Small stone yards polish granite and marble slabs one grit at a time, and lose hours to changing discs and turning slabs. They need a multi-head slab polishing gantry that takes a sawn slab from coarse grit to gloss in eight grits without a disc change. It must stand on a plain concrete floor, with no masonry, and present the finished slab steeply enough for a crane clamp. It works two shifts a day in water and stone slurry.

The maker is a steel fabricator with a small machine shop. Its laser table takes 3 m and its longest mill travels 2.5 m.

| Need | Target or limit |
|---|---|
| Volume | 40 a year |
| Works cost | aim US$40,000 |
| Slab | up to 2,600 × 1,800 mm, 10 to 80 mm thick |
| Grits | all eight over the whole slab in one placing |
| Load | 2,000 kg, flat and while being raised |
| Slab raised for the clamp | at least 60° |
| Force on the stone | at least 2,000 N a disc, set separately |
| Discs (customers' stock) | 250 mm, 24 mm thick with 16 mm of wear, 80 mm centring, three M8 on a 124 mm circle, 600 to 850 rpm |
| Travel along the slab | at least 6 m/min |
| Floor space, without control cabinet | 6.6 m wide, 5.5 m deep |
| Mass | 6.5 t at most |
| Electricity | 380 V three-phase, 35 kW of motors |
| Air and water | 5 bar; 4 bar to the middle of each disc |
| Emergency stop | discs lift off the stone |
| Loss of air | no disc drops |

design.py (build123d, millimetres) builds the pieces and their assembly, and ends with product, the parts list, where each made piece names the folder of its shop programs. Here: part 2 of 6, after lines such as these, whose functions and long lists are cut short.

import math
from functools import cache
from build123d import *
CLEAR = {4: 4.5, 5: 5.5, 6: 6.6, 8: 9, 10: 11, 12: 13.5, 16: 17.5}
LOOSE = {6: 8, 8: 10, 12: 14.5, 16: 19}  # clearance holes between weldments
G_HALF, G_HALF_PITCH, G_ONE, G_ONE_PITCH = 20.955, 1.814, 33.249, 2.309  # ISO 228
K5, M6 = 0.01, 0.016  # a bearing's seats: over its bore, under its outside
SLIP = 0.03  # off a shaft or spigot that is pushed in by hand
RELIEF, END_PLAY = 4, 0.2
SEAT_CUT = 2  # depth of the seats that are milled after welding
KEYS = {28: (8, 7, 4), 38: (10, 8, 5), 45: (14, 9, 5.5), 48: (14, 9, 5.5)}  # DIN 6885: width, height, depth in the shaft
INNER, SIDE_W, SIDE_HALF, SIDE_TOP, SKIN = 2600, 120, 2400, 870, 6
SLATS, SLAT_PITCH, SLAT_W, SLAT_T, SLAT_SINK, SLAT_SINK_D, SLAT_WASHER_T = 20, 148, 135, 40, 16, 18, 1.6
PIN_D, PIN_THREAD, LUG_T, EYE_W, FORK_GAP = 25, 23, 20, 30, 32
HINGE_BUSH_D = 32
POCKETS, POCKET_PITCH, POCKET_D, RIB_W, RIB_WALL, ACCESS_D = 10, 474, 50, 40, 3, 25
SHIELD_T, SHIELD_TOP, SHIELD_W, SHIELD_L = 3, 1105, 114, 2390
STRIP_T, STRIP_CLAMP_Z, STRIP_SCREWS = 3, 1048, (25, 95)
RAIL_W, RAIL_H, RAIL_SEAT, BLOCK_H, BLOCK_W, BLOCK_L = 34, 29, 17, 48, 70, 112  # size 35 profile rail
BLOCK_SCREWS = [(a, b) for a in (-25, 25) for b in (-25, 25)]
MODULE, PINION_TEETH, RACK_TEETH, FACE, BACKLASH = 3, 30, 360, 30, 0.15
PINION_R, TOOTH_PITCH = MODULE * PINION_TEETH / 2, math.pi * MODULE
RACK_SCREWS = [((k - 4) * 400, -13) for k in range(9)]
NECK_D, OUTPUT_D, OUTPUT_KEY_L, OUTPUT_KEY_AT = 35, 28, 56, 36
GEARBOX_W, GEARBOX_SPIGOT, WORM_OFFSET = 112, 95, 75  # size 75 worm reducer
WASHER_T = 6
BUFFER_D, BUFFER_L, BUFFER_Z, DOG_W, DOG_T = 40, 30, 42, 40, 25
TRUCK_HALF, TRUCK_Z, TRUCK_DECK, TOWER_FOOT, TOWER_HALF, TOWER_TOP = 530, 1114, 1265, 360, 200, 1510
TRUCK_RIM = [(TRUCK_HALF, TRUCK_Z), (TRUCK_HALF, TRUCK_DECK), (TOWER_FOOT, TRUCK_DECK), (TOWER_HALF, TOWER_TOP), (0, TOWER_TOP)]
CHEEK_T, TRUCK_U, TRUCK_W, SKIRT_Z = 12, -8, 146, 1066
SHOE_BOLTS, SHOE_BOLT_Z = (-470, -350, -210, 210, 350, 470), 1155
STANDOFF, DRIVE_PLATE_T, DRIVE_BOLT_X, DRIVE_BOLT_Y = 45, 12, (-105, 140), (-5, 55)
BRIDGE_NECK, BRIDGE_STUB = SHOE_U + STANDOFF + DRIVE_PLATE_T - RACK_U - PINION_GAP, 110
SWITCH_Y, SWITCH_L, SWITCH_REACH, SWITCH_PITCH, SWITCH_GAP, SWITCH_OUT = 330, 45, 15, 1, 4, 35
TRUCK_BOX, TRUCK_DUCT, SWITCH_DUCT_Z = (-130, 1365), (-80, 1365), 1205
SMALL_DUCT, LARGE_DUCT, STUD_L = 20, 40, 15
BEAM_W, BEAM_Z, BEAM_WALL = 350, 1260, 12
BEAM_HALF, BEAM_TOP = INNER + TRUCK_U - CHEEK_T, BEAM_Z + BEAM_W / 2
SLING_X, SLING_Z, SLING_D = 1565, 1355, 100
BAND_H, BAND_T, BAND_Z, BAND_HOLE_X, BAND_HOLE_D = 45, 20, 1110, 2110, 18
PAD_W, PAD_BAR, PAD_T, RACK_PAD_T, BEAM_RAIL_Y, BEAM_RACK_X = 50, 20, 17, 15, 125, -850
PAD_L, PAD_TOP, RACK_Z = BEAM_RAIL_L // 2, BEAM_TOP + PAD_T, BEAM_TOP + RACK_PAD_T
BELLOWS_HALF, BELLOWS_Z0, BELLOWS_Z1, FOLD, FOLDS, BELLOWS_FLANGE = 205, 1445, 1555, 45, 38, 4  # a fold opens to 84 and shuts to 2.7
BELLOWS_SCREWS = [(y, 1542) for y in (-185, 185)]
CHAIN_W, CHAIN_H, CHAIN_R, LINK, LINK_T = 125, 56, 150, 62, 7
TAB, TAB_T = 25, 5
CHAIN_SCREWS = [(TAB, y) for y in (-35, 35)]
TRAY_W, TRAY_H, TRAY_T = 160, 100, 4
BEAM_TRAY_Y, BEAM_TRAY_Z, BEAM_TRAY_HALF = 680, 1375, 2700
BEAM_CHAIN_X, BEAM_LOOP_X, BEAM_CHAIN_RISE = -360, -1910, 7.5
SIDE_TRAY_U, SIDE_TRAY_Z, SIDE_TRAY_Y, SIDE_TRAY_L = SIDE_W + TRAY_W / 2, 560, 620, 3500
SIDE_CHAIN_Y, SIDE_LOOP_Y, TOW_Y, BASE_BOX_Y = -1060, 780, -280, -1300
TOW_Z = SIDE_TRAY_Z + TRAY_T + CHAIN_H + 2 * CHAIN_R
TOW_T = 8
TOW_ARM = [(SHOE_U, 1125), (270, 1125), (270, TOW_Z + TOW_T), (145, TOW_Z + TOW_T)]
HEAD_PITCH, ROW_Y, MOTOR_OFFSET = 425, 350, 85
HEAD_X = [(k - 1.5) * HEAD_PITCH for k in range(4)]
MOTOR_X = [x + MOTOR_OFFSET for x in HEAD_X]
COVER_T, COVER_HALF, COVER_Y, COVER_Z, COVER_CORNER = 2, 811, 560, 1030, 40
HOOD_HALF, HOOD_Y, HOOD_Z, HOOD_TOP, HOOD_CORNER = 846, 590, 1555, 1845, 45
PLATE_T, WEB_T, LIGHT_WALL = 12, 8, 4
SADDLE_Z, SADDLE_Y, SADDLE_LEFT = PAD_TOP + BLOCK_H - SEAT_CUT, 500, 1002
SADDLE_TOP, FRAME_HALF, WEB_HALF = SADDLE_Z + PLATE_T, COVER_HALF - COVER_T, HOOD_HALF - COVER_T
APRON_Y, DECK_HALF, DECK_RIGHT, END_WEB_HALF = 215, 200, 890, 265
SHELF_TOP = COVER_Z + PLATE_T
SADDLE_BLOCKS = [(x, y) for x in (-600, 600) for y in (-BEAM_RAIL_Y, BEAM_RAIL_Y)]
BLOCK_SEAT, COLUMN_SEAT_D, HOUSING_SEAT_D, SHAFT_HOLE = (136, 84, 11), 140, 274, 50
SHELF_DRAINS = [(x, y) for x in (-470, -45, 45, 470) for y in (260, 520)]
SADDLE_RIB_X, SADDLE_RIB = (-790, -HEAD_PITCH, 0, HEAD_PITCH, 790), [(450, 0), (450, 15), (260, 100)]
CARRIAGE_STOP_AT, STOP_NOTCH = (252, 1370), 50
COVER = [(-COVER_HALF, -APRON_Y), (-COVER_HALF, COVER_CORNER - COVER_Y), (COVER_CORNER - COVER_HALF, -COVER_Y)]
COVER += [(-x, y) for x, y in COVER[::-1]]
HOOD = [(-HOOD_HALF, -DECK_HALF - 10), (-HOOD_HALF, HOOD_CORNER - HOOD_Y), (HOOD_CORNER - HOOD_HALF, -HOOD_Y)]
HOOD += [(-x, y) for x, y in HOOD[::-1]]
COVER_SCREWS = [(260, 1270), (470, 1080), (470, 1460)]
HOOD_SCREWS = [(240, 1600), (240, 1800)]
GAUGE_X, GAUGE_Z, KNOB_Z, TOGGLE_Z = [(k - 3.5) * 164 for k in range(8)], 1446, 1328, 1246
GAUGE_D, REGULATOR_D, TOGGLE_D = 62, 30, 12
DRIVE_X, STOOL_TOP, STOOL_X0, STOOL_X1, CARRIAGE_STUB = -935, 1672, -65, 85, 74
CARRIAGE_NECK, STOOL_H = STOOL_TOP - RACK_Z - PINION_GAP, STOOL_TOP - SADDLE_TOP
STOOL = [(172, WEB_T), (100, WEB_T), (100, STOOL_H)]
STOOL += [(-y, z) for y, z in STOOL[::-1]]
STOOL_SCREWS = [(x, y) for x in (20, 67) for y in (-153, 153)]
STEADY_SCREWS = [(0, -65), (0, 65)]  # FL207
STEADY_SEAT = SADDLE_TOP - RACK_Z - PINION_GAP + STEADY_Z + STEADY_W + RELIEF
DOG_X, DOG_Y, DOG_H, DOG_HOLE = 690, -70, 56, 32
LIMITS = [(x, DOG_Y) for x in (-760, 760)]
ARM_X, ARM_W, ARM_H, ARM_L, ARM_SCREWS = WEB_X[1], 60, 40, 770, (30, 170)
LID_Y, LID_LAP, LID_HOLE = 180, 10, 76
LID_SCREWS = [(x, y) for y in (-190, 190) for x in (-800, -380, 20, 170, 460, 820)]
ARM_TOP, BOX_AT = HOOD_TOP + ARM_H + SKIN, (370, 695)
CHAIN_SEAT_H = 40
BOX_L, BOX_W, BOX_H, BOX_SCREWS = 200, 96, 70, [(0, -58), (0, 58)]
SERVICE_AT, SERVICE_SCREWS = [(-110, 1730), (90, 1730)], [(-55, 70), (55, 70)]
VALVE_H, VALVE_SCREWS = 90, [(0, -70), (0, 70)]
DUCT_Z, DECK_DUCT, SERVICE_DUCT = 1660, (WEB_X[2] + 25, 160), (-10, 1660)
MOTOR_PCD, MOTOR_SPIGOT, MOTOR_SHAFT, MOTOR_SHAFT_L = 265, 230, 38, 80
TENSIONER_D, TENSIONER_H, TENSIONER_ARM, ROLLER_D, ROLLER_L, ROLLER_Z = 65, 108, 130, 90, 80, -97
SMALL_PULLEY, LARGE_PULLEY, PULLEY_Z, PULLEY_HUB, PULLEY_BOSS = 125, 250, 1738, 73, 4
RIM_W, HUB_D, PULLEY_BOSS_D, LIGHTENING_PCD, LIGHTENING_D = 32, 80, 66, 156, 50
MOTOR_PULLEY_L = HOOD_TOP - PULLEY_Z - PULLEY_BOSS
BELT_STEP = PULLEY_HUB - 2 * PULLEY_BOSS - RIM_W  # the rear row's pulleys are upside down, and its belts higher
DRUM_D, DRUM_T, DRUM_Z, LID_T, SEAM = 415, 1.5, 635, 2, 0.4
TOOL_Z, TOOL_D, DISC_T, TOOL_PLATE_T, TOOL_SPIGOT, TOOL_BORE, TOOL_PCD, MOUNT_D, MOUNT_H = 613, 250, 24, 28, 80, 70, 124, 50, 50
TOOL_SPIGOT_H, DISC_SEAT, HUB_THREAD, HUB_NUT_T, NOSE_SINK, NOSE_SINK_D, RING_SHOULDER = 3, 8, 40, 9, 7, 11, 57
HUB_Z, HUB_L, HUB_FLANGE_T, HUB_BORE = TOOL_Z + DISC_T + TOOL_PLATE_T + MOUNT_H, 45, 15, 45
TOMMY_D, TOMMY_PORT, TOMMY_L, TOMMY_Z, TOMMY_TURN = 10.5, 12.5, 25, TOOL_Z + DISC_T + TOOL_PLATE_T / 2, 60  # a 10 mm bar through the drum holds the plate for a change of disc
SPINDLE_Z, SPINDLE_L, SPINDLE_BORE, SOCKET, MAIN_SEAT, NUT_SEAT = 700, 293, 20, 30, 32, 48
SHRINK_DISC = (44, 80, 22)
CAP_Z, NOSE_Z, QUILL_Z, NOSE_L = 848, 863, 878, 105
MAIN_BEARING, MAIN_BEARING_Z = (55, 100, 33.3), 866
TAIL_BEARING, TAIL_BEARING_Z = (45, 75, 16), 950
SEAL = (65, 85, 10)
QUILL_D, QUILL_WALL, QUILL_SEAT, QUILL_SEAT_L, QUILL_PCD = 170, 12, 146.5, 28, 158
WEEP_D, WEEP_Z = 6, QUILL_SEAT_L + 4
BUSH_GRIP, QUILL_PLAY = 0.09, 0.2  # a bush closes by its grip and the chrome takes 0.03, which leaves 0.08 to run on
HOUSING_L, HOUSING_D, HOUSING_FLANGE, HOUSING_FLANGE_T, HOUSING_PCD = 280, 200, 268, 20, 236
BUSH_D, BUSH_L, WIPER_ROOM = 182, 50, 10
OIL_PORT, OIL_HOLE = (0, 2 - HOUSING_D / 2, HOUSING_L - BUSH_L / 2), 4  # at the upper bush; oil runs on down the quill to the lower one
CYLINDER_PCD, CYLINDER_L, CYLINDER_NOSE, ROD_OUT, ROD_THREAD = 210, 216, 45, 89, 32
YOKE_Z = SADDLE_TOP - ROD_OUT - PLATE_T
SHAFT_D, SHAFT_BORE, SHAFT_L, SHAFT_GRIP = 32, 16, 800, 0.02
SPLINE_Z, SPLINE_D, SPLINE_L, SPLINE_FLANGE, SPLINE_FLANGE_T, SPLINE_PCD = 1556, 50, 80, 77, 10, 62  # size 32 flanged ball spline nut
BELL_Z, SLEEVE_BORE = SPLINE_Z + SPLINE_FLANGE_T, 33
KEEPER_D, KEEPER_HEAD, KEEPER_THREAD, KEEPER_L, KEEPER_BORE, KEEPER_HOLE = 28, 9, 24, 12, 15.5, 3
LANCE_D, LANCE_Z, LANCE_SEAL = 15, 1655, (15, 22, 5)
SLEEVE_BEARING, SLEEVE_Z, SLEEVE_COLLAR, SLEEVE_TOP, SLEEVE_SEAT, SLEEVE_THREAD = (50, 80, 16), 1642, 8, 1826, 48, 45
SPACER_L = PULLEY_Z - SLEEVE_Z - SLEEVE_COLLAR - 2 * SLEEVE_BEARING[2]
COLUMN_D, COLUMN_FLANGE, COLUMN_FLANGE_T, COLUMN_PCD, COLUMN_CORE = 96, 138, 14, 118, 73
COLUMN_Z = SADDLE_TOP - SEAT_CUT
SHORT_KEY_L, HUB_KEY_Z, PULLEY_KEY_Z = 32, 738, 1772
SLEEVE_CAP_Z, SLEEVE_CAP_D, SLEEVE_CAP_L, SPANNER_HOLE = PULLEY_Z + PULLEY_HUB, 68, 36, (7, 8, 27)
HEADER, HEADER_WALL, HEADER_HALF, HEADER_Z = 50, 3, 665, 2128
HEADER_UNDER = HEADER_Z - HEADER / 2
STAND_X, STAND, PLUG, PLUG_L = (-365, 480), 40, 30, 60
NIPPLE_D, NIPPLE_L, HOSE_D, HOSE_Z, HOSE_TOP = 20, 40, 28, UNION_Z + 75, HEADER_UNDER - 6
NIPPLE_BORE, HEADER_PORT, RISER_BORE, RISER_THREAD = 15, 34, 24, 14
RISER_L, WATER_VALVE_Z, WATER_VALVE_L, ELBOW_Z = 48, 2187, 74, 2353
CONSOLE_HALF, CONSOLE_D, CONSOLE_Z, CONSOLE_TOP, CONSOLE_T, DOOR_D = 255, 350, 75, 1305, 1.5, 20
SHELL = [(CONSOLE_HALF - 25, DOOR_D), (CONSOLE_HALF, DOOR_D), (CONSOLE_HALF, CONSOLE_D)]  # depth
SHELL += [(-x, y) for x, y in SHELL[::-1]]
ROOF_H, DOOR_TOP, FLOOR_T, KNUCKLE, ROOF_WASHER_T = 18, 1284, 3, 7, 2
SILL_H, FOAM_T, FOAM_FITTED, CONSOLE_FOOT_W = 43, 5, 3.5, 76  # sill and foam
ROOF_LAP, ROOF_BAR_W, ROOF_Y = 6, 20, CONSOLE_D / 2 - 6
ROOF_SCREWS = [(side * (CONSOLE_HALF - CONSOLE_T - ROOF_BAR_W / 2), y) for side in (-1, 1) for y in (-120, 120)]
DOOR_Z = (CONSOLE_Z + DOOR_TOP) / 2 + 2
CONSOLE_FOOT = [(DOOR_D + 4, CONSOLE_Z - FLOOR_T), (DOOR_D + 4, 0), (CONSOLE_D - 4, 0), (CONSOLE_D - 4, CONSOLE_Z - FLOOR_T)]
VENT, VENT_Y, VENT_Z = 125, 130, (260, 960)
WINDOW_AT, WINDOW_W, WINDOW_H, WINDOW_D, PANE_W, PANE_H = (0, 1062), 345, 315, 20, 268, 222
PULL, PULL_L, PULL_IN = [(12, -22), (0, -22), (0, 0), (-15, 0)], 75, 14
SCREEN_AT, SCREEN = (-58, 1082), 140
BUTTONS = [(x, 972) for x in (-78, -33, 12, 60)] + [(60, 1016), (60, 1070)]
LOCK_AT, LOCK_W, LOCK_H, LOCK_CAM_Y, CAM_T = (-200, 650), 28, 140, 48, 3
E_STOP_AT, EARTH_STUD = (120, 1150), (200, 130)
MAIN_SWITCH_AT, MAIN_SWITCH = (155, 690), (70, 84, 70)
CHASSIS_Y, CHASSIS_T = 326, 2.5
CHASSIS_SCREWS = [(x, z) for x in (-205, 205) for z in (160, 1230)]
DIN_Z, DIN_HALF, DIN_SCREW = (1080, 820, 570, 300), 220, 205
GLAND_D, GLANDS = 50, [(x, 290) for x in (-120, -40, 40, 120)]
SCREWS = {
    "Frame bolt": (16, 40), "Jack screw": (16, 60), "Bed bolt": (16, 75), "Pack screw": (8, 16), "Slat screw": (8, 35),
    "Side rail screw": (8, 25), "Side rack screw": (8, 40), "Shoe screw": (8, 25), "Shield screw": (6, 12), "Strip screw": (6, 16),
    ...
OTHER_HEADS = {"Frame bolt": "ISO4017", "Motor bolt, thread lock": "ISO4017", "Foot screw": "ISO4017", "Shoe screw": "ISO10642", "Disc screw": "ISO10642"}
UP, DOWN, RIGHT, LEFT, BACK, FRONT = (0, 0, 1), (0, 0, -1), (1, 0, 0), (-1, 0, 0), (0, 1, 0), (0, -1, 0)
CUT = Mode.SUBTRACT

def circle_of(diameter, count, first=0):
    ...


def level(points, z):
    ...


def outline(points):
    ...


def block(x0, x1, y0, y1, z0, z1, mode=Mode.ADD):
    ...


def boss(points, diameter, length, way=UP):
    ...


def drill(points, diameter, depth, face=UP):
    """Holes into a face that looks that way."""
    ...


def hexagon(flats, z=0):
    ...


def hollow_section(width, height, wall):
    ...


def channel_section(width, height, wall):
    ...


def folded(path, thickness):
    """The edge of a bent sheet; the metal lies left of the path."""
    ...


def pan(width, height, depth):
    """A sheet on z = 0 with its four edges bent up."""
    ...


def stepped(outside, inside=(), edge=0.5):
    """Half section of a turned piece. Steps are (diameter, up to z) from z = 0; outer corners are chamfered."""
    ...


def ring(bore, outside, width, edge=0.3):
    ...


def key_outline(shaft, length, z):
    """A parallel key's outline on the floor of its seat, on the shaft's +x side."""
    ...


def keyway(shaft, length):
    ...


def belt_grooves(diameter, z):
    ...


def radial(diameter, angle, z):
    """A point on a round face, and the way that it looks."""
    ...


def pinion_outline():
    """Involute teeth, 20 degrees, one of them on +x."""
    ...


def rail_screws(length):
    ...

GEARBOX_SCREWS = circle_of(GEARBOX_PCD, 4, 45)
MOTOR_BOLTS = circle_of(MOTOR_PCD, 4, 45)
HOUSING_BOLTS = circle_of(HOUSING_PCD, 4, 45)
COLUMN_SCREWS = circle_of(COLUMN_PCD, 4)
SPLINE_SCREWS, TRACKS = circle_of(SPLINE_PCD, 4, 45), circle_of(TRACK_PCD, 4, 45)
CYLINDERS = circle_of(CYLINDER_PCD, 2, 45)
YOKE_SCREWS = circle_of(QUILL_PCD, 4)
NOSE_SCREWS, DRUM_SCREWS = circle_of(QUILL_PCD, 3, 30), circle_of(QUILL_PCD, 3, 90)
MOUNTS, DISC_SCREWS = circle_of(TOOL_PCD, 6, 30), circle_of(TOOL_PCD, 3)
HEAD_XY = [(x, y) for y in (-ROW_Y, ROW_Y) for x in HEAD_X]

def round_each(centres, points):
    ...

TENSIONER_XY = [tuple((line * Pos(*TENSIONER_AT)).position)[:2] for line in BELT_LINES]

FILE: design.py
@cache
def make_drive_plate():
    with BuildPart() as piece:
        with BuildSketch():
            with Locations((sum(DRIVE_BOLT_X) / 2, 5)):
                RectangleRounded(DRIVE_BOLT_X[1] - DRIVE_BOLT_X[0] + 44, 160, 12)
            Circle(GEARBOX_SPIGOT / 2 + 0.2, mode=CUT)
            with Locations(*[(x, y) for x in DRIVE_BOLT_X for y in DRIVE_BOLT_Y]):
                SlotCenterToCenter(4, CLEAR[12], rotation=90, mode=CUT)  # sets the backlash
        extrude(amount=-DRIVE_PLATE_T)
        drill(level(GEARBOX_SCREWS, 0), CLEAR[8], DRIVE_PLATE_T)
    return piece.part


def pinion_shaft(steps, stub):
    neck = steps[-1][1]
    with BuildPart() as piece:
        revolve(stepped([*steps, (OUTPUT_D - SLIP, neck + stub)]), Axis.Z)
        extrude(pinion_outline(), FACE, dir=UP)
        extrude(key_outline(OUTPUT_D, OUTPUT_KEY_L, neck + OUTPUT_KEY_AT), OUTPUT_D, mode=CUT)
        drill([(0, 0, neck + stub)], 12, 28)
    return piece.part


@cache
def make_bridge_pinion():
    return pinion_shaft([(NECK_D, BRIDGE_NECK)], BRIDGE_STUB)


@cache
def make_carriage_pinion():
    return pinion_shaft([(NECK_D + K5, STEADY_SEAT), (NECK_D - 1, CARRIAGE_NECK)], CARRIAGE_STUB)


@cache
def make_end_washer():
    with BuildPart() as piece:
        boss([(0, 0, 0)], 44, WASHER_T)
        drill([(0, 0, WASHER_T)], CLEAR[12], WASHER_T)
    return piece.part


@cache
def make_tow_arm():
    with BuildPart() as piece:
        extrude(Plane.XZ * folded(TOW_ARM, TOW_T), 40, both=True)
        drill([(SIDE_TRAY_U + u, 0, TOW_Z + TOW_T) for _, u in CHAIN_SCREWS], 6, TOW_T)
    return piece.part


def cheek_outline(bottom):
    half = [(TRUCK_HALF, bottom), *TRUCK_RIM[1:-1]]
    return Plane.YZ * outline(half + [(-y, z) for y, z in half[::-1]])


@cache
def make_inner_cheek():
    face = CHEEK_T / 2
    with BuildPart() as piece:
        extrude(cheek_outline(SKIRT_Z), face, both=True)
        block(-face, face, -BELLOWS_HALF, BELLOWS_HALF, BELLOWS_Z0, BELLOWS_Z1)
        drill([(face, 0, BEAM_Z)], SLING_D, CHEEK_T, RIGHT)  # vent
        drill([(face, y, z) for y, z in BELLOWS_SCREWS], CLEAR[6], CHEEK_T, RIGHT)
        drill([(face, y, SWITCH_DUCT_Z) for y in (-SWITCH_Y, SWITCH_Y)], SMALL_DUCT, CHEEK_T, RIGHT)
    return piece.part


@cache
def make_outer_cheek():
    with BuildPart() as piece:
        extrude(cheek_outline(TRUCK_Z), CHEEK_T)
        drill([(CHEEK_T, y, SHOE_BOLT_Z) for y in SHOE_BOLTS], 12, CHEEK_T, RIGHT)
        drill([(CHEEK_T, *TRUCK_DUCT)], LARGE_DUCT, CHEEK_T, RIGHT)
        drill([(CHEEK_T, y, SWITCH_DUCT_Z) for y in (-SWITCH_Y, SWITCH_Y)], SMALL_DUCT, CHEEK_T, RIGHT)
        drill([(CHEEK_T, TRUCK_BOX[0], TRUCK_BOX[1] + z) for _, z in BOX_SCREWS], 6, CHEEK_T, RIGHT)
    return piece.part


@cache
def make_truck_rim():
    with BuildPart() as piece:
        extrude(Plane.YZ * folded(TRUCK_RIM, SKIN), TRUCK_W / 2, both=True)
    return piece.part


@cache
def make_truck_floor():
    with BuildPart() as piece:
        block(-TRUCK_W / 2, TRUCK_W / 2, SKIN - TRUCK_HALF, TRUCK_HALF - SKIN, 0, WEB_T)
    return piece.part


@cache
def make_truck_web():
    height = TOWER_TOP - SKIN - TRUCK_Z - WEB_T
    with BuildPart() as piece:
        block(-TRUCK_W / 2, TRUCK_W / 2, -WEB_T / 2, WEB_T / 2, 0, height)
        drill([(0, WEB_T / 2, height / 2)], 30, WEB_T, BACK)  # vent
    return piece.part


@cache
def make_beam():
    """A hollow section: the laser's table is too short for plates of this length"""
    with BuildPart() as piece:
        extrude(Plane.YZ * hollow_section(BEAM_W, BEAM_W, BEAM_WALL), BEAM_HALF, both=True)
        drill([(x, -BEAM_W / 2, SLING_Z - BEAM_Z) for x in (-SLING_X, SLING_X)], SLING_D, BEAM_W, FRONT)
    return piece.part


@cache
def make_beam_band():
    with BuildPart() as piece:
        Box(2 * BEAM_HALF, BAND_T, BAND_H)
        drill([(x, -BAND_T / 2, 0) for x in (-BAND_HOLE_X, BAND_HOLE_X)], BAND_HOLE_D, BAND_T, FRONT)
    return piece.part


@cache
def make_beam_doubler():
    with BuildPart() as piece:
        block(-BAND_HOLE_X, BAND_HOLE_X, -140, 140, -10, 0)
    return piece.part


@cache
def make_rail_pad():
    """The rail's seat and its shoulder are milled after welding, one half of the beam at a time"""
    half = PAD_L / 2
    with BuildPart() as piece:
        block(-half, half, -PAD_W / 2, PAD_W / 2, 0, PAD_BAR)
        block(-half, half, -PAD_W / 2, RAIL_W / 2, PAD_T, PAD_BAR, CUT)
        drill([(x, 0, PAD_T) for x in rail_screws(PAD_L)], 8, PAD_T)
    return piece.part


@cache
def make_rack_pad():
    with BuildPart() as piece:
        block(-1700, 1700, -32, -2, -RACK_PAD_T, 0)
        drill(level(RACK_SCREWS, 0), 8, RACK_PAD_T)
    return piece.part


@cache
def make_tray_bracket():
    tip = BEAM_TRAY_Y + TRAY_W / 2
    with BuildPart() as piece:
        shape = [(TRUCK_HALF, TRUCK_Z + 15), (tip, BEAM_TRAY_Z - 60), (tip, BEAM_TRAY_Z), (tip - TRAY_W, BEAM_TRAY_Z), (TRUCK_HALF, TRUCK_DECK - 15)]
        extrude(Plane.YZ * outline(shape), PLATE_T / 2, both=True)
    return piece.part


@cache
def make_beam_tray():
    with BuildPart() as piece:
        extrude(Plane.YZ * channel_section(TRAY_W, TRAY_H, TRAY_T), BEAM_TRAY_HALF, both=True)
        drill([(BEAM_CHAIN_X + x, y, TRAY_T) for x, y in CHAIN_SCREWS], CLEAR[6], TRAY_T)
    return piece.part


@cache
def make_side_tray():
    with BuildPart() as piece:
        extrude(Plane.YZ * channel_section(TRAY_W, TRAY_H, TRAY_T), SIDE_TRAY_L / 2, both=True)
        drill([(SIDE_TRAY_Y - SIDE_CHAIN_Y + x, y, TRAY_T) for x, y in CHAIN_SCREWS], CLEAR[6], TRAY_T)
    return piece.part


@cache
def make_box_pad():
    with BuildPart() as piece:
        block(-40, 40, -75, 75, -PLATE_T, 0)
        drill(level(BOX_SCREWS, 0), 6, PLATE_T)
    return piece.part


@cache
def make_dog():
    with BuildPart() as piece:
        block(0, DOG_T, -DOG_W / 2, DOG_W / 2, 0, DOG_H)
        drill([(DOG_T, 0, DOG_HOLE)], 8, DOG_T, RIGHT)
    return piece.part


# ======== Carriage

@cache
def saddle_plate():
    with BuildPart() as piece:
        with BuildSketch():
            Rectangle(2 * FRAME_HALF - 4, 2 * SADDLE_Y)
            with Locations(((WEB_HALF - SADDLE_LEFT) / 2, 0)):
                Rectangle(WEB_HALF + SADDLE_LEFT, 2 * BELLOWS_HALF)
            with Locations(*HEAD_XY):
                Circle(SHAFT_HOLE / 2, mode=CUT)
            with Locations((DRIVE_X, 0)):
                Circle(PINION_R + MODULE + 1.5, mode=CUT)  # the pinion lifts out through it
            with Locations(*round_each(HEAD_XY, CYLINDERS)):
                Circle(CYLINDER_NOSE / 2 + 0.25, mode=CUT)
            with Locations(*round_each(HEAD_XY, YOKE_SCREWS)):
                Circle(6.5, mode=CUT)  # the yoke's screws pass through
        extrude(amount=-PLATE_T)
        drill(level(round_each(SADDLE_BLOCKS, BLOCK_SCREWS), 0), CLEAR[8], PLATE_T)
        drill(level(round_each(HEAD_XY, COLUMN_SCREWS), 0), 8, PLATE_T)
        drill(level(round_each([(x, 0) for x in HEAD_X], VALVE_SCREWS), 0), 6, PLATE_T)
        drill(level(round_each([(DRIVE_X, 0)], STOOL_SCREWS), 0), 10, PLATE_T)
        drill(level(round_each([(DRIVE_X, 0)], STEADY_SCREWS) + LIMITS, 0), 12, PLATE_T)
    return piece.part


@cache
def make_saddle():
    """The seats of the guide blocks and of the pulley columns are milled after welding"""
    with BuildPart() as piece:
        add(saddle_plate())
        with BuildSketch(Plane.XY.offset(-PLATE_T)):
            with Locations(*SADDLE_BLOCKS):
                RectangleRounded(*BLOCK_SEAT)
        extrude(amount=SEAT_CUT, mode=CUT)
        drill(level(HEAD_XY, 0), COLUMN_SEAT_D, SEAT_CUT)
    return piece.part


@cache
def make_saddle_rib():  # carries the two rows of heads across the beam
    with BuildPart() as piece:
        extrude(Plane.YZ * outline(SADDLE_RIB + [(-y, z) for y, z in SADDLE_RIB[::-1]]), PLATE_T / 2, both=True)
        drill([(PLATE_T / 2, y, z - SADDLE_TOP) for y, z in BELLOWS_SCREWS], 14, PLATE_T, RIGHT)  # a driver reaches the bellows' screws
    return piece.part


@cache
def make_apron():
    with BuildPart() as piece:
        block(-FRAME_HALF, FRAME_HALF, 0, WEB_T, 0, SADDLE_Z - SHELF_TOP)
    return piece.part


@cache
def shelf_plate():
    x, y, heads = FRAME_HALF - 2, COVER_Y - COVER_T - 2, HEAD_XY[4:]
    with BuildPart() as piece:
        extrude(outline([(-x, APRON_Y), (x, APRON_Y), (x, y - COVER_CORNER), (x - COVER_CORNER, y), (COVER_CORNER - x, y), (-x, y - COVER_CORNER)]), PLATE_T)
        drill(level(heads, PLATE_T), HOUSING_D + 0.5, PLATE_T)
        drill(level(round_each(heads, HOUSING_BOLTS), PLATE_T), 12, PLATE_T)
        drill(level(SHELF_DRAINS, PLATE_T), CLEAR[6], PLATE_T)
    return piece.part


@cache
def make_head_shelf():
    """The housings' seats are milled after welding, parallel to the columns'"""
    with BuildPart() as piece:
        add(shelf_plate())
        drill(level(HEAD_XY[4:], 0), HOUSING_SEAT_D, SEAT_CUT, DOWN)
    return piece.part


@cache
def make_carriage_rib():
    with BuildPart() as piece:
        with BuildSketch(Plane.YZ):
            with Locations(((APRON_Y + WEB_T + SADDLE_Y) / 2, (SHELF_TOP + SADDLE_Z) / 2)):
                Rectangle(SADDLE_Y - APRON_Y - WEB_T, SADDLE_Z - SHELF_TOP)
                SlotOverall(280, 130, rotation=90, mode=CUT)
        extrude(amount=WEB_T / 2, both=True)
        drill([(WEB_T / 2, y, z) for y, z in COVER_SCREWS], 6, WEB_T, RIGHT)
        drill([(WEB_T / 2, *CARRIAGE_STOP_AT)], 22.5, WEB_T, RIGHT)
    return piece.part


@cache
def make_motor_web():
    with BuildPart() as piece:
        block(-WEB_T / 2, WEB_T / 2, -140, 140, SADDLE_TOP, HOOD_TOP - PLATE_T)
        drill([(WEB_T / 2, 0, DUCT_Z)], 150, WEB_T, RIGHT)
        drill([(WEB_T / 2, ARM_SCREWS[0], HOOD_TOP - PLATE_T)], 30, WEB_T, RIGHT)  # scallop under the chain arm's screw
    return piece.part


@cache
def make_end_web():
    face = WEB_T / 2
    with BuildPart() as piece:
        block(-face, face, -END_WEB_HALF, END_WEB_HALF, SADDLE_TOP, HOOD_TOP - PLATE_T)
        drill([(face, side * y, z) for y, z in HOOD_SCREWS for side in (-1, 1)], 6, WEB_T, RIGHT)
        drill([(face, y, z) for y, z in round_each(SERVICE_AT, SERVICE_SCREWS)], 6, WEB_T, RIGHT)
        drill([(face, y, z) for y, z in BELLOWS_SCREWS], 14, WEB_T, RIGHT)  # the screws' heads pass through
        drill([(face, *SERVICE_DUCT)], LARGE_DUCT, WEB_T, RIGHT)
    return piece.part


@cache
def make_motor_deck():
    motors = [(x, 0) for x in MOTOR_X]
    with BuildPart() as piece:
        with BuildSketch():
            with Locations(((DECK_RIGHT - WEB_HALF) / 2, 0)):
                Rectangle(DECK_RIGHT + WEB_HALF, 2 * DECK_HALF)
            for x, y in TENSIONER_XY:
                with Locations((x, y / 2)):
                    SlotCenterToCenter(abs(y), TENSIONER_D + 7, rotation=90)
            with Locations(*motors):
                Circle(MOTOR_SPIGOT / 2 + 0.3, mode=CUT)
            with Locations(DECK_DUCT):
                Circle(SMALL_DUCT / 2, mode=CUT)
        extrude(amount=-PLATE_T)
        drill(level(round_each(motors, MOTOR_BOLTS), 0), 12, PLATE_T)
        drill(level(TENSIONER_XY, 0), CLEAR[12], PLATE_T)
        drill([(ARM_X, y, 0) for y in ARM_SCREWS], 10, PLATE_T)
        drill(level(LID_SCREWS, 0), 6, PLATE_T)
    return piece.part


@cache
def make_bellows_plate():
    with BuildPart() as piece:
        block(0, SKIN, -BELLOWS_HALF, BELLOWS_HALF, BELLOWS_Z0, BELLOWS_Z1)
        block(0, SKIN, FOLD - BELLOWS_HALF, BELLOWS_HALF - FOLD, BELLOWS_Z0, SADDLE_Z - 5, CUT)
        drill([(SKIN, y, z) for y, z in BELLOWS_SCREWS], 7, SKIN, RIGHT)
    return piece.part


@cache
def make_drive_stool():
    with BuildPart() as piece:
        extrude(Plane.YZ.offset(STOOL_X0) * folded(STOOL, WEB_T), STOOL_X1 - STOOL_X0, dir=RIGHT)
        drill([(0, 0, STOOL_H)], GEARBOX_SPIGOT + 0.4, WEB_T)
        drill(level(GEARBOX_SCREWS, STOOL_H), CLEAR[8], WEB_T)
        drill(level(STOOL_SCREWS, WEB_T), 12, WEB_T)
    return piece.part


def side_screws(half, screws):
    for way, side in ((LEFT, -1), (RIGHT, 1)):
        drill([(side * half, -y, z) for y, z in screws], 7.5, COVER_T, way)


@cache
def make_rear_cover():
    with BuildPart() as piece:
        extrude(Plane.XY.offset(COVER_Z) * folded(COVER, COVER_T), HOOD_Z - COVER_Z, dir=UP)
        side_screws(COVER_HALF, COVER_SCREWS)
    return piece.part


@cache
def make_front_cover():
    with BuildPart() as piece:
        add(make_rear_cover())
        for z, hole in ((GAUGE_Z, GAUGE_D + 0.5), (KNOB_Z, REGULATOR_D + 0.5), (TOGGLE_Z, TOGGLE_D + 0.3)):
            drill([(x, -COVER_Y, z) for x in GAUGE_X], hole, COVER_T, FRONT)
        y, z = CARRIAGE_STOP_AT
        block(-COVER_HALF, COVER_HALF, -y - STOP_NOTCH / 2, -APRON_Y, z - STOP_NOTCH / 2, z + STOP_NOTCH / 2, CUT)  # slides past the stop buttons
    return piece.part


@cache
def make_hood():
    with BuildPart() as piece:
        extrude(Plane.XY.offset(HOOD_Z) * folded(HOOD, COVER_T), HOOD_TOP - COVER_T - HOOD_Z, dir=UP)
        side_screws(HOOD_HALF, HOOD_SCREWS)
    return piece.part


def row_notches(y):
    """The top is split along each row of heads, so a hood draws off with the manifold in place."""
    drill([(x, y, COVER_T / 2) for x in HEAD_X], LID_HOLE, COVER_T)
    with Locations(*[(x, y) for x in STAND_X]):
        Box(STAND + 6, STAND + 6, COVER_T, mode=CUT)


@cache
def make_hood_lid():
    with BuildPart() as piece:
        extrude(outline([(-HOOD_HALF, -ROW_Y), *HOOD[1:-1], (HOOD_HALF, -ROW_Y)]), COVER_T / 2, both=True)
        row_notches(-ROW_Y)
    return piece.part


@cache
def make_hood_lip():  # keeps hands from the belts
    def rim(x, y, corner):
        half = [(x, -END_WEB_HALF - 2), (x, corner - y), (x - corner, -y)]
        return half + [(-a, b) for a, b in half[::-1]]

    with BuildPart() as piece:
        extrude(outline(rim(HOOD_HALF - COVER_T, HOOD_Y - COVER_T, HOOD_CORNER + 2) + rim(COVER_HALF + 4, COVER_Y + 4, COVER_CORNER)[::-1]), COVER_T)
    return piece.part


def belt_lid(side, left, right):
    with BuildPart() as piece:
        block(left, right, *sorted((side * LID_Y, side * (ROW_Y + LID_LAP))), -COVER_T / 2, COVER_T / 2)
        row_notches(side * ROW_Y)
        drill(level(TENSIONER_XY, COVER_T / 2), 32, COVER_T)
        drill([(x, LID_Y - 30, COVER_T / 2) for x in MOTOR_X], 104, COVER_T)  # lifts past the motors' glands
        drill(level(LID_SCREWS, COVER_T / 2), 7.5, COVER_T)
    return piece.part


@cache
def make_front_lid():
    return belt_lid(-1, -HOOD_HALF, HOOD_HALF)


@cache
def make_left_rear_lid():
    return belt_lid(1, -HOOD_HALF, ARM_X - ARM_W / 2 - 2)


@cache
def make_right_rear_lid():
    return belt_lid(1, ARM_X + ARM_W / 2 + 2, HOOD_HALF)


@cache
def make_drive_guard():  # beside the carriage's pinion
    with BuildPart() as piece:
        block(-SADDLE_LEFT, -COVER_HALF, -SKIN / 2, SKIN / 2, BELLOWS_Z0, SADDLE_Z)
    return piece.part


@cache
def make_chain_arm():
    with BuildPart() as piece:
        extrude(Plane.ZX * hollow_section(ARM_H, ARM_W, LIGHT_WALL), ARM_L)
        drill([(0, y, ARM_H / 2) for y in ARM_SCREWS], CLEAR[10], ARM_H)
        drill([(0, y, ARM_H / 2) for y in ARM_SCREWS], ACCESS_D, LIGHT_WALL)
    return piece.part


@cache
def make_box_shelf():
    with BuildPart() as piece:
        block(ARM_X - 50, BOX_AT[0] + 100, BOX_AT[1] - 95, ARM_L, -SKIN, 0)
        drill(level(round_each([BOX_AT], BOX_SCREWS), 0), 6, SKIN)
    return piece.part


@cache
def make_chain_seat():
    with BuildPart() as piece:
        Box(2 * TAB, CHAIN_W + 10, CHAIN_SEAT_H)
        drill([(0, y, CHAIN_SEAT_H / 2) for _, y in CHAIN_SCREWS], 6, 15)
    return piece.part


# ======== Heads

@cache
def make_quill_housing():
    with BuildPart() as piece:
        revolve(stepped([(HOUSING_FLANGE, HOUSING_FLANGE_T), (HOUSING_D, 40), (HOUSING_D - 4, HOUSING_L)],
                        [(BUSH_D, WIPER_ROOM + BUSH_L), (QUILL_D + 6, HOUSING_L - BUSH_L), (BUSH_D, HOUSING_L)], 1), Axis.Z)
        drill(level(HOUSING_BOLTS, HOUSING_FLANGE_T), CLEAR[12], HOUSING_FLANGE_T)
        drill([OIL_PORT], 6, HOUSING_D - BUSH_D, FRONT)
    return piece.part


@cache
def make_quill_bush():
    with BuildPart() as piece:
        revolve(ring(QUILL_D, BUSH_D + BUSH_GRIP, BUSH_L, 1), Axis.Z)
        drill([(0, 0, BUSH_L / 2)], OIL_HOLE, BUSH_D, BACK)
    return piece.part


@cache
def make_quill():
    length, bore = YOKE_Z - QUILL_Z, QUILL_D - 2 * QUILL_WALL
    with BuildPart() as piece:
        revolve(stepped([(QUILL_D - QUILL_PLAY, length)], [(QUILL_SEAT, QUILL_SEAT_L), (bore, length)], 0), Axis.Z)
        drill(level(NOSE_SCREWS + DRUM_SCREWS, 0), 6, 16, DOWN)
        drill(level(YOKE_SCREWS, length), 6, 16)
        at, way = radial(QUILL_D, TOMMY_TURN, WEEP_Z)
        drill([at], WEEP_D, QUILL_WALL + 1, way)  # a leak at the lance runs out and shows here
    return piece.part


@cache
def make_yoke():
    with BuildPart() as piece:
        with BuildSketch():
            Circle(QUILL_D / 2 + 6)
            SlotCenterToCenter(CYLINDER_PCD, 50, rotation=45)
            Circle(SHAFT_HOLE / 2, mode=CUT)
            with Locations(*CYLINDERS):
                Circle(8.5, mode=CUT)
        extrude(amount=PLATE_T)
        drill(level(YOKE_SCREWS, PLATE_T), CLEAR[6], PLATE_T)
    return piece.part


@cache
def make_spindle_nose():
    flange, seat = QUILL_Z - NOSE_Z, MAIN_BEARING_Z + MAIN_BEARING[2] - NOSE_Z
    with BuildPart() as piece:
        revolve(stepped([(QUILL_D - 0.5, flange), (QUILL_SEAT - SLIP, flange + QUILL_SEAT_L - 3), (108, NOSE_L)],
                        [(MAIN_BEARING[1], seat), (90, TAIL_BEARING_Z - NOSE_Z - 5), (TAIL_BEARING[1] - M6, NOSE_L)]), Axis.Z)
        drill(level(NOSE_SCREWS + DRUM_SCREWS, flange), CLEAR[6], flange)
    return piece.part


@cache
def make_nose_cap():
    flange = NOSE_Z - CAP_Z
    with BuildPart() as piece:
        revolve(stepped([(QUILL_D + 6, flange), (MAIN_BEARING[1] - SLIP, MAIN_BEARING_Z - CAP_Z - 0.1)],
                        [(SEAL[1], SEAL[2] + 1), (78, 14), (88, MAIN_BEARING_Z - CAP_Z - 0.1)]), Axis.Z)
        drill(level(NOSE_SCREWS + DRUM_SCREWS, flange), CLEAR[6], flange)
        drill(level(NOSE_SCREWS, 0), NOSE_SINK_D, NOSE_SINK, DOWN)
    return piece.part


@cache
def make_spindle():
    """The spline shaft is pressed into its ground socket, and a shrink disc round the socket carries the torque"""
    hub, main, tail = HUB_Z - SPINDLE_Z, MAIN_BEARING_Z - SPINDLE_Z, TAIL_BEARING_Z - SPINDLE_Z
    with BuildPart() as piece:
        revolve(stepped([(HUB_THREAD, hub + 1 - RELIEF), (HUB_THREAD - 2.4, hub + 1), (HUB_BORE - SLIP, hub + HUB_L), (SEAL[0], main),
                         (MAIN_BEARING[0] + K5, main + MAIN_SEAT), (52, main + MAIN_SEAT + RELIEF), (MAIN_BEARING[0], main + NUT_SEAT), (52, tail),
                         (TAIL_BEARING[0] + K5, tail + TAIL_BEARING[2] + 1), (SHRINK_DISC[0], SPINDLE_L)],
                        [(SPINDLE_BORE, SPINDLE_L - SOCKET), (SHAFT_D - SHAFT_GRIP, SPINDLE_L)]), Axis.Z)
        extrude(key_outline(HUB_BORE, SHORT_KEY_L, HUB_KEY_Z - SPINDLE_Z), 10, mode=CUT)
    return piece.part


@cache
def make_seal_keeper():
    """Shuts the lance seal in, and leads the lance into it"""
    top = KEEPER_L + KEEPER_HEAD
    with BuildPart() as piece:
        revolve(stepped([(KEEPER_THREAD, KEEPER_L - RELIEF), (KEEPER_THREAD - 2.4, KEEPER_L), (KEEPER_D, top)], [(KEEPER_BORE, top)], 1), Axis.Z)
        for way in (FRONT, BACK):
            drill([(0, KEEPER_D / 2 * way[1], top - KEEPER_HEAD / 2)], KEEPER_HOLE, KEEPER_HOLE, way)  # for a pin spanner
    return piece.part


@cache
def make_tool_hub():
    with BuildPart() as piece:
        revolve(stepped([(TOOL_PCD + MOUNT_D, HUB_FLANGE_T), (75, HUB_L)], [(HUB_BORE, HUB_L)]), Axis.Z)
        keyway(HUB_BORE, HUB_L)
        drill(level(MOUNTS, HUB_FLANGE_T), CLEAR[10], HUB_FLANGE_T)
    return piece.part


@cache
def make_tool_plate():
    top = TOOL_SPIGOT_H + TOOL_PLATE_T
    with BuildPart() as piece:
        revolve(stepped([(TOOL_SPIGOT - 0.2, TOOL_SPIGOT_H), (TOOL_D - 2, top)], [(TOOL_BORE, top)]), Axis.Z)
        drill(level(MOUNTS, top), 10, top)
        drill(level(DISC_SCREWS, top), 8, top)
        for angle in (TOMMY_TURN, TOMMY_TURN + 180):
            at, way = radial(TOOL_D - 2, angle, top - TOOL_PLATE_T / 2)
            drill([at], TOMMY_D, TOMMY_L, way)
    return piece.part


@cache
def make_drum():
    with BuildPart() as piece:
        revolve(ring(DRUM_D - 2 * DRUM_T, DRUM_D, CAP_Z - LID_T - DRUM_Z, 0), Axis.Z)
        block(-SEAM / 2, SEAM / 2, 0, DRUM_D, 0, CAP_Z, CUT)  # welded seam
        at, way = radial(DRUM_D, TOMMY_TURN, TOMMY_Z - DRUM_Z)
        drill([at], TOMMY_PORT, 2 * DRUM_T, way)
    return piece.part


@cache
def make_drum_lid():
    with BuildPart() as piece:
        revolve(ring(SEAL[1] - 7, DRUM_D, LID_T, 0), Axis.Z)  # also keeps the shaft seal in
        drill(level(DRUM_SCREWS, LID_T), 7, LID_T)
    return piece.part


@cache
def make_pulley_column():
    length, (_, seat, width) = PULLEY_Z - COLUMN_Z, SLEEVE_BEARING
    shoulder = length - width - SPACER_L
    with BuildPart() as piece:
        revolve(stepped([(COLUMN_FLANGE, COLUMN_FLANGE_T), (COLUMN_D, length)],
                        [(seat + 2, shoulder - width - 2), (seat - M6, shoulder + END_PLAY), (COLUMN_CORE, length - width), (seat - M6, length)]), Axis.Z)
        drill(level(COLUMN_SCREWS, COLUMN_FLANGE_T), LOOSE[8], COLUMN_FLANGE_T)
    return piece.part

@cache
def make_drive_sleeve():
    """Carries the pulley above its bearings, and the spline nut in a bell below them"""
    bell, pulley, cap, length = (z - BELL_Z for z in (SLEEVE_Z, PULLEY_Z, SLEEVE_CAP_Z, SLEEVE_TOP))
    with BuildPart() as piece:
        revolve(stepped([(SPLINE_FLANGE, bell), (RING_SHOULDER, bell + SLEEVE_COLLAR), (SLEEVE_BEARING[0] + K5, pulley - 1), (SLEEVE_SEAT - SLIP, cap - RELIEF),
                         (SLEEVE_THREAD - 2.4, cap), (SLEEVE_THREAD, length)],
                        [(SPLINE_D, SPLINE_L - SPLINE_FLANGE_T + 1), (SLEEVE_BORE, length)]), Axis.Z)
        extrude(Rot(0, 0, 180) * key_outline(SLEEVE_SEAT, SHORT_KEY_L, PULLEY_KEY_Z - BELL_Z), 10, mode=CUT)
        drill(level(SPLINE_SCREWS, 0), 6, 12, DOWN)
    return piece.part


@cache
def make_sleeve_spacer():
    with BuildPart() as piece:
        revolve(ring(SLEEVE_BEARING[0] + 0.3, RING_SHOULDER, SPACER_L), Axis.Z)
    return piece.part


@cache
def make_sleeve_cap():
    thread, (pin, deep, z) = SLEEVE_TOP - SLEEVE_CAP_Z, SPANNER_HOLE
    with BuildPart() as piece:
        revolve(stepped([(SLEEVE_CAP_D, SLEEVE_CAP_L)], [(SLEEVE_THREAD, thread), (SLEEVE_THREAD + 0.6, thread + RELIEF), (G_HALF, SLEEVE_CAP_L)], 0), Axis.Z)
        chamfer(piece.edges().filter_by(GeomType.CIRCLE).sort_by(SortBy.RADIUS)[-2:], 1)
        for way in (FRONT, BACK):
            drill([(0, SLEEVE_CAP_D / 2 * way[1], z)], pin, deep, way)  # for a pin spanner
    return piece.part


@cache
def make_spindle_pulley():
    low, high, top = PULLEY_BOSS, PULLEY_BOSS + RIM_W, PULLEY_HUB - PULLEY_BOSS
    with BuildPart() as piece:
        revolve(stepped([(PULLEY_BOSS_D, low), (LARGE_PULLEY, high), (HUB_D, top), (PULLEY_BOSS_D, PULLEY_HUB)], [(SLEEVE_SEAT, PULLEY_HUB)]), Axis.Z)
        belt_grooves(LARGE_PULLEY, low + RIM_W / 2)
        drill(level(circle_of(LIGHTENING_PCD, 6, 30), high), LIGHTENING_D, RIM_W)
        keyway(SLEEVE_SEAT, PULLEY_HUB)
    return piece.part


@cache
def make_motor_pulley():
    with BuildPart() as piece:
        revolve(stepped([(SMALL_PULLEY, RIM_W + BELT_STEP), (70, MOTOR_PULLEY_L)], [(MOTOR_SHAFT, MOTOR_PULLEY_L)]), Axis.Z)
        for z in (0, BELT_STEP):
            belt_grooves(SMALL_PULLEY, z + RIM_W / 2)
        keyway(MOTOR_SHAFT, MOTOR_PULLEY_L)
    return piece.part


# ======== Water manifold

@cache
def make_manifold_stand():
    length = HEADER_UNDER - SADDLE_TOP
    with BuildPart() as piece:
        extrude(hollow_section(STAND, STAND, LIGHT_WALL), length)
        drill([(0, STAND / 2, length - PLUG_L / 2)], 7, LIGHT_WALL, BACK)
    return piece.part


@cache
def make_stand_plug():
    with BuildPart() as piece:
        boss([(0, 0, 0)], PLUG, PLUG_L, DOWN)
        drill([(0, PLUG / 2, -PLUG_L / 2)], 6, PLUG, BACK)
    return piece.part


@cache
def make_water_header():
    with BuildPart() as piece:
        extrude(Plane.YZ * hollow_section(HEADER, HEADER, HEADER_WALL), HEADER_HALF, both=True)
        drill([(x, 0, -HEADER / 2) for x in HEAD_X], NIPPLE_BORE, HEADER_WALL, DOWN)
        drill([(MOTOR_OFFSET, HEADER / 2, 0)], HEADER_PORT, HEADER_WALL, BACK)
    return piece.part


@cache
def make_rear_header():
    with BuildPart() as piece:
        add(mirror(make_water_header(), Plane.XZ, mode=Mode.PRIVATE))
    return piece.part


@cache
def make_header_cap():
    with BuildPart() as piece:
        with BuildSketch(Plane.YZ):
            RectangleRounded(HEADER, HEADER, 2 * HEADER_WALL)
        extrude(amount=HEADER_WALL)
    return piece.part


@cache
def make_cross_pipe():
    with BuildPart() as piece:
        extrude(Plane.ZX * hollow_section(HEADER, HEADER, HEADER_WALL), ROW_Y - HEADER / 2, both=True)
        drill([(0, 0, HEADER / 2)], RISER_BORE, HEADER_WALL)
    return piece.part


@cache
def make_riser():
    with BuildPart() as piece:
        revolve(stepped([(38, RISER_L - RISER_THREAD - 5), (29.6, RISER_L - RISER_THREAD), (G_ONE, RISER_L)], [(RISER_BORE, RISER_L)]), Axis.Z)
    return piece.part


@cache
def make_hose_nipple():
    with BuildPart() as piece:
        revolve(ring(NIPPLE_BORE, NIPPLE_D, NIPPLE_L, 0), Axis.Z)
    return piece.part


# ======== Console

@cache
def make_console_shell():
    with BuildPart() as piece:
        extrude(Plane.XY.offset(CONSOLE_Z) * folded(SHELL, CONSOLE_T), CONSOLE_TOP - CONSOLE_Z, dir=UP)
        drill([(CONSOLE_HALF, *at) for at in (E_STOP_AT, MAIN_SWITCH_AT)], 22.5, CONSOLE_T, RIGHT)
        for z in VENT_Z:
            block(CONSOLE_HALF - CONSOLE_T, CONSOLE_HALF, VENT_Y - VENT / 2, VENT_Y + VENT / 2, z - VENT / 2, z + VENT / 2, CUT)
    return piece.part


@cache
def make_console_floor():
    with BuildPart() as piece:
        block(-CONSOLE_HALF, CONSOLE_HALF, DOOR_D, CONSOLE_D, -FLOOR_T, 0)
        drill(level(GLANDS, 0), GLAND_D + 0.5, FLOOR_T)
    return piece.part


@cache
def make_console_foot():
    with BuildPart() as piece:
        extrude(Plane.YZ * folded(CONSOLE_FOOT, FLOOR_T), CONSOLE_FOOT_W / 2, both=True)
    return piece.part


@cache
def make_console_heel():  # keeps the console up with its door open, and takes an M12 floor anchor
    with BuildPart() as piece:
        block(-CONSOLE_FOOT_W / 2, CONSOLE_FOOT_W / 2, 0, 70, 0, PLATE_T)
        fillet(piece.edges().filter_by(Axis.Z).group_by(Axis.Y)[-1], 15)
        drill([(0, 42, PLATE_T)], LOOSE[12], PLATE_T)
    return piece.part


@cache
def make_console_rail():  # sill and lintel of the doorway
    with BuildPart() as piece:
        block(-SHELL[0][0], SHELL[0][0], DOOR_D, DOOR_D + CONSOLE_T, 0, SILL_H)
    return piece.part


def door_ring(inset, width, thickness):
    across, up = 2 * (CONSOLE_HALF - inset), DOOR_TOP - CONSOLE_Z - 2 * inset
    with BuildPart() as piece:
        with BuildSketch():
            Rectangle(across, up)
            RectangleRounded(across - 2 * width, up - 2 * width, 5, mode=CUT)
        extrude(amount=thickness)
    return piece.part


@cache
def make_seal_carrier():
    return door_ring(CONSOLE_T, 20, CONSOLE_T)


@cache
def make_door_seal():
    return door_ring(7, 10, FOAM_T)  # drawn free


@cache
def make_console_roof():
    with BuildPart() as piece:
        pan(2 * (CONSOLE_HALF + ROOF_LAP), CONSOLE_D + 4 * ROOF_LAP, ROOF_H)
        drill(level(ROOF_SCREWS, CONSOLE_T), LOOSE[6], CONSOLE_T)
    return piece.part


@cache
def make_roof_bar():
    with BuildPart() as piece:
        block(-ROOF_BAR_W / 2, ROOF_BAR_W / 2, -140, 140, -SKIN, 0)
        drill([(0, y, 0) for _, y in ROOF_SCREWS[:2]], 6, SKIN)
    return piece.part


@cache
def make_console_door():
    """Drawn lying, its face down; y is the height from its middle."""
    def spot(x, z):
        return -x, z - DOOR_Z

    with BuildPart() as piece:
        pan(2 * CONSOLE_HALF, DOOR_TOP - CONSOLE_Z, DOOR_D)
        drill([(*spot(*at), 0) for at in BUTTONS], 22.5, CONSOLE_T, DOWN)
        with BuildSketch():
            with Locations(spot(*SCREEN_AT)):
                Rectangle(SCREEN, SCREEN)
            with Locations(spot(*LOCK_AT)):
                Rectangle(LOCK_W, LOCK_H)
        extrude(amount=CONSOLE_T, mode=CUT)
    return piece.part


@cache
def make_window_frame():
    with BuildPart() as piece:
        pan(WINDOW_W, WINDOW_H, WINDOW_D)
        with BuildSketch():
            RectangleRounded(PANE_W, PANE_H, 20)
        extrude(amount=CONSOLE_T, mode=CUT)
    return piece.part


@cache
def make_window_pull():
    with BuildPart() as piece:
        extrude(Plane.XZ * folded(PULL, CONSOLE_T), PULL_L / 2, both=True)
    return piece.part


@cache
def make_chassis_spacer():
    length = CONSOLE_D - CONSOLE_T - CHASSIS_Y - CHASSIS_T
    with BuildPart() as piece:
        boss([(0, 0, 0)], 25, length)
        drill([(0, 0, length)], 6, length)
    return piece.part


@cache
def make_chassis():
    with BuildPart() as piece:
        block(-225, 225, 0, CHASSIS_T, 130, 1260)
        drill([(x, 0, z) for x, z in CHASSIS_SCREWS], LOOSE[6], CHASSIS_T, FRONT)
        drill([(x, 0, z) for x in (-DIN_SCREW, DIN_SCREW) for z in DIN_Z], CLEAR[4], CHASSIS_T, FRONT)
    return piece.part


# ======== Bought parts

@cache
def screw(standard, d, length):
    with BuildPart() as piece:
        boss([(0, 0, 0)], d, length, DOWN)
        if standard == "ISO4017":
            extrude(hexagon(1.5 * d), 0.625 * d)
        elif standard == "ISO10642":
            Cone(d / 2, 1.12 * d, 0.62 * d, align=(Align.CENTER, Align.CENTER, Align.MAX))
            extrude(hexagon(0.625 * d), -0.45 * d, mode=CUT)
        else:
            head, key = {4: (7, 3), 6: (10, 5), 8: (13, 6), 10: (16, 8), 12: (18, 10), 16: (24, 14)}[d]
            boss([(0, 0, 0)], head, d)
            extrude(hexagon(key, d), -0.55 * d, mode=CUT)
    return piece.part


def make_screw(name):
    return screw(OTHER_HEADS.get(name, "ISO4762"), *SCREWS[name])


def nut(d, flats, height):
    with BuildPart() as piece:
        extrude(hexagon(flats), height)
        drill([(0, 0, height)], d, height)
    return piece.part


def plain_ring(bore, outside, width, edge=0.3):
    with BuildPart() as piece:
        revolve(ring(bore, outside, width, edge), Axis.Z)
    return piece.part


def slotted_nut(d, outside, width):
    with BuildPart() as piece:
        revolve(ring(d, outside, width, 0), Axis.Z)
        with PolarLocations(outside / 2, 4):
            Box(5, 7, 2 * width, mode=CUT)
    return piece.part


def bearing_ring(size, outer):
    bore, outside, width = size
    split, seal = bore + 0.32 * (outside - bore), bore + 0.7 * (outside - bore)
    if not outer:
        return plain_ring(bore, split, width)
    with BuildPart() as piece:  # with its balls and two sunk seals
        revolve(ring(split + 0.1, outside, width), Axis.Z)
        drill([(0, 0, width)], seal, 0.5)
        drill([(0, 0, 0)], seal, 0.5, DOWN)
    return piece.part


def parallel_key(shaft, length):
    with BuildPart() as piece:
        extrude(key_outline(shaft, length, 0), KEYS[shaft][1])
    return piece.part


@cache
def make_pin_nut():
    return nut(20, 30, 24)


@cache
def make_tray_nut():
    return nut(6, 10, 7)


@cache
def make_din_nut():
    return nut(4, 7, 3.2)


@cache
def make_rod_nut():
    return nut(16, 24, 16)


@cache
def make_cylinder_nut():
    return slotted_nut(CYLINDER_NOSE, 62, 10)


@cache
def make_hub_nut():
    return slotted_nut(HUB_THREAD, 58, HUB_NUT_T)


@cache
def make_bearing_nut():
    return slotted_nut(MAIN_BEARING[0], 75, 11)


@cache
def make_regulator_nut():
    return nut(REGULATOR_D, 36, 6)


@cache
def make_toggle_nut():
    return nut(TOGGLE_D, 15, 3)


@cache
def make_button_nut():
    return slotted_nut(22, 31, 6)


@cache
def make_gland_nut():
    return nut(GLAND_D, 57, 6)


@cache
def make_main_bearing_inner():
    return bearing_ring(MAIN_BEARING, False)


@cache
def make_main_bearing_outer():
    return bearing_ring(MAIN_BEARING, True)


@cache
def make_tail_bearing_inner():
    return bearing_ring(TAIL_BEARING, False)


@cache
def make_tail_bearing_outer():
    return bearing_ring(TAIL_BEARING, True)


@cache
def make_sleeve_bearing_inner():
    return bearing_ring(SLEEVE_BEARING, False)


@cache
def make_sleeve_bearing_outer():
    return bearing_ring(SLEEVE_BEARING, True)


@cache
def make_slat_washer():
    return plain_ring(8.4, 16, SLAT_WASHER_T, 0)


@cache
def make_roof_washer():
    return plain_ring(6.4, 16, ROOF_WASHER_T, 0)


def lip_seal(shaft, seat, width):
    """Drawn free: the lip stands under the shaft's size, and the case over its seat's."""
    return plain_ring(shaft - 0.14 * (seat - shaft), seat + 0.2, width)


@cache
def make_shaft_seal():
    return lip_seal(*SEAL)


@cache
def make_lance_seal():
    return lip_seal(*LANCE_SEAL)


@cache
def make_wiper():
    return lip_seal(QUILL_D, BUSH_D, WIPER_ROOM - 2)


@cache
def make_drop_hose():
    return plain_ring(NIPPLE_D - 1, HOSE_D, HOSE_TOP - HOSE_Z, 0)


@cache
def make_gauge_bezel():
    return plain_ring(GAUGE_D, 78, 11, 1)


@cache
def make_hinge_bush():
    return plain_ring(PIN_D, HINGE_BUSH_D + 0.04, EYE_W, 0.5)


@cache
def make_shrink_disc():
    return plain_ring(*SHRINK_DISC, 0.5)  # its cones and screws are drawn as one ring


@cache
def make_output_key():
    return parallel_key(OUTPUT_D, OUTPUT_KEY_L)


@cache
def make_hub_key():
    return parallel_key(HUB_BORE, SHORT_KEY_L)


@cache
def make_pulley_key():
    return parallel_key(SLEEVE_SEAT, SHORT_KEY_L)


@cache
def make_rail_strip():
    y, top = SIDE_HALF, SHIELD_TOP - STRIP_CLAMP_Z
    with BuildPart() as piece:
        block(0, SHIELD_W, -y - STRIP_T, y + STRIP_T, -10, top + STRIP_T)
        fillet(piece.edges().filter_by(Axis.X).group_by(Axis.Z)[-1], STRIP_T)
        block(0, SHIELD_W, -y, y, -10, top, CUT)
        drill([(u, y + STRIP_T, 0) for u in STRIP_SCREWS], 7, 2 * (y + STRIP_T), BACK)
    return piece.part


def grommet(hole, plate):
    with BuildPart() as piece:
        boss([(0, 0, -2), (0, 0, plate)], 1.15 * hole, 2)
        boss([(0, 0, 0)], hole, plate)
        drill([(0, 0, plate + 2)], hole - 6, plate + 4)
    return piece.part


@cache
def make_small_grommet():
    return grommet(SMALL_DUCT, PLATE_T)


@cache
def make_large_grommet():
    return grommet(LARGE_DUCT, WEB_T)


@cache
def make_oil_tee():
    with BuildPart() as piece:
        block(-12, 12, -6, 6, 0, 16)
        boss([(0, 0, 0)], 6, 6, DOWN)
    return piece.part
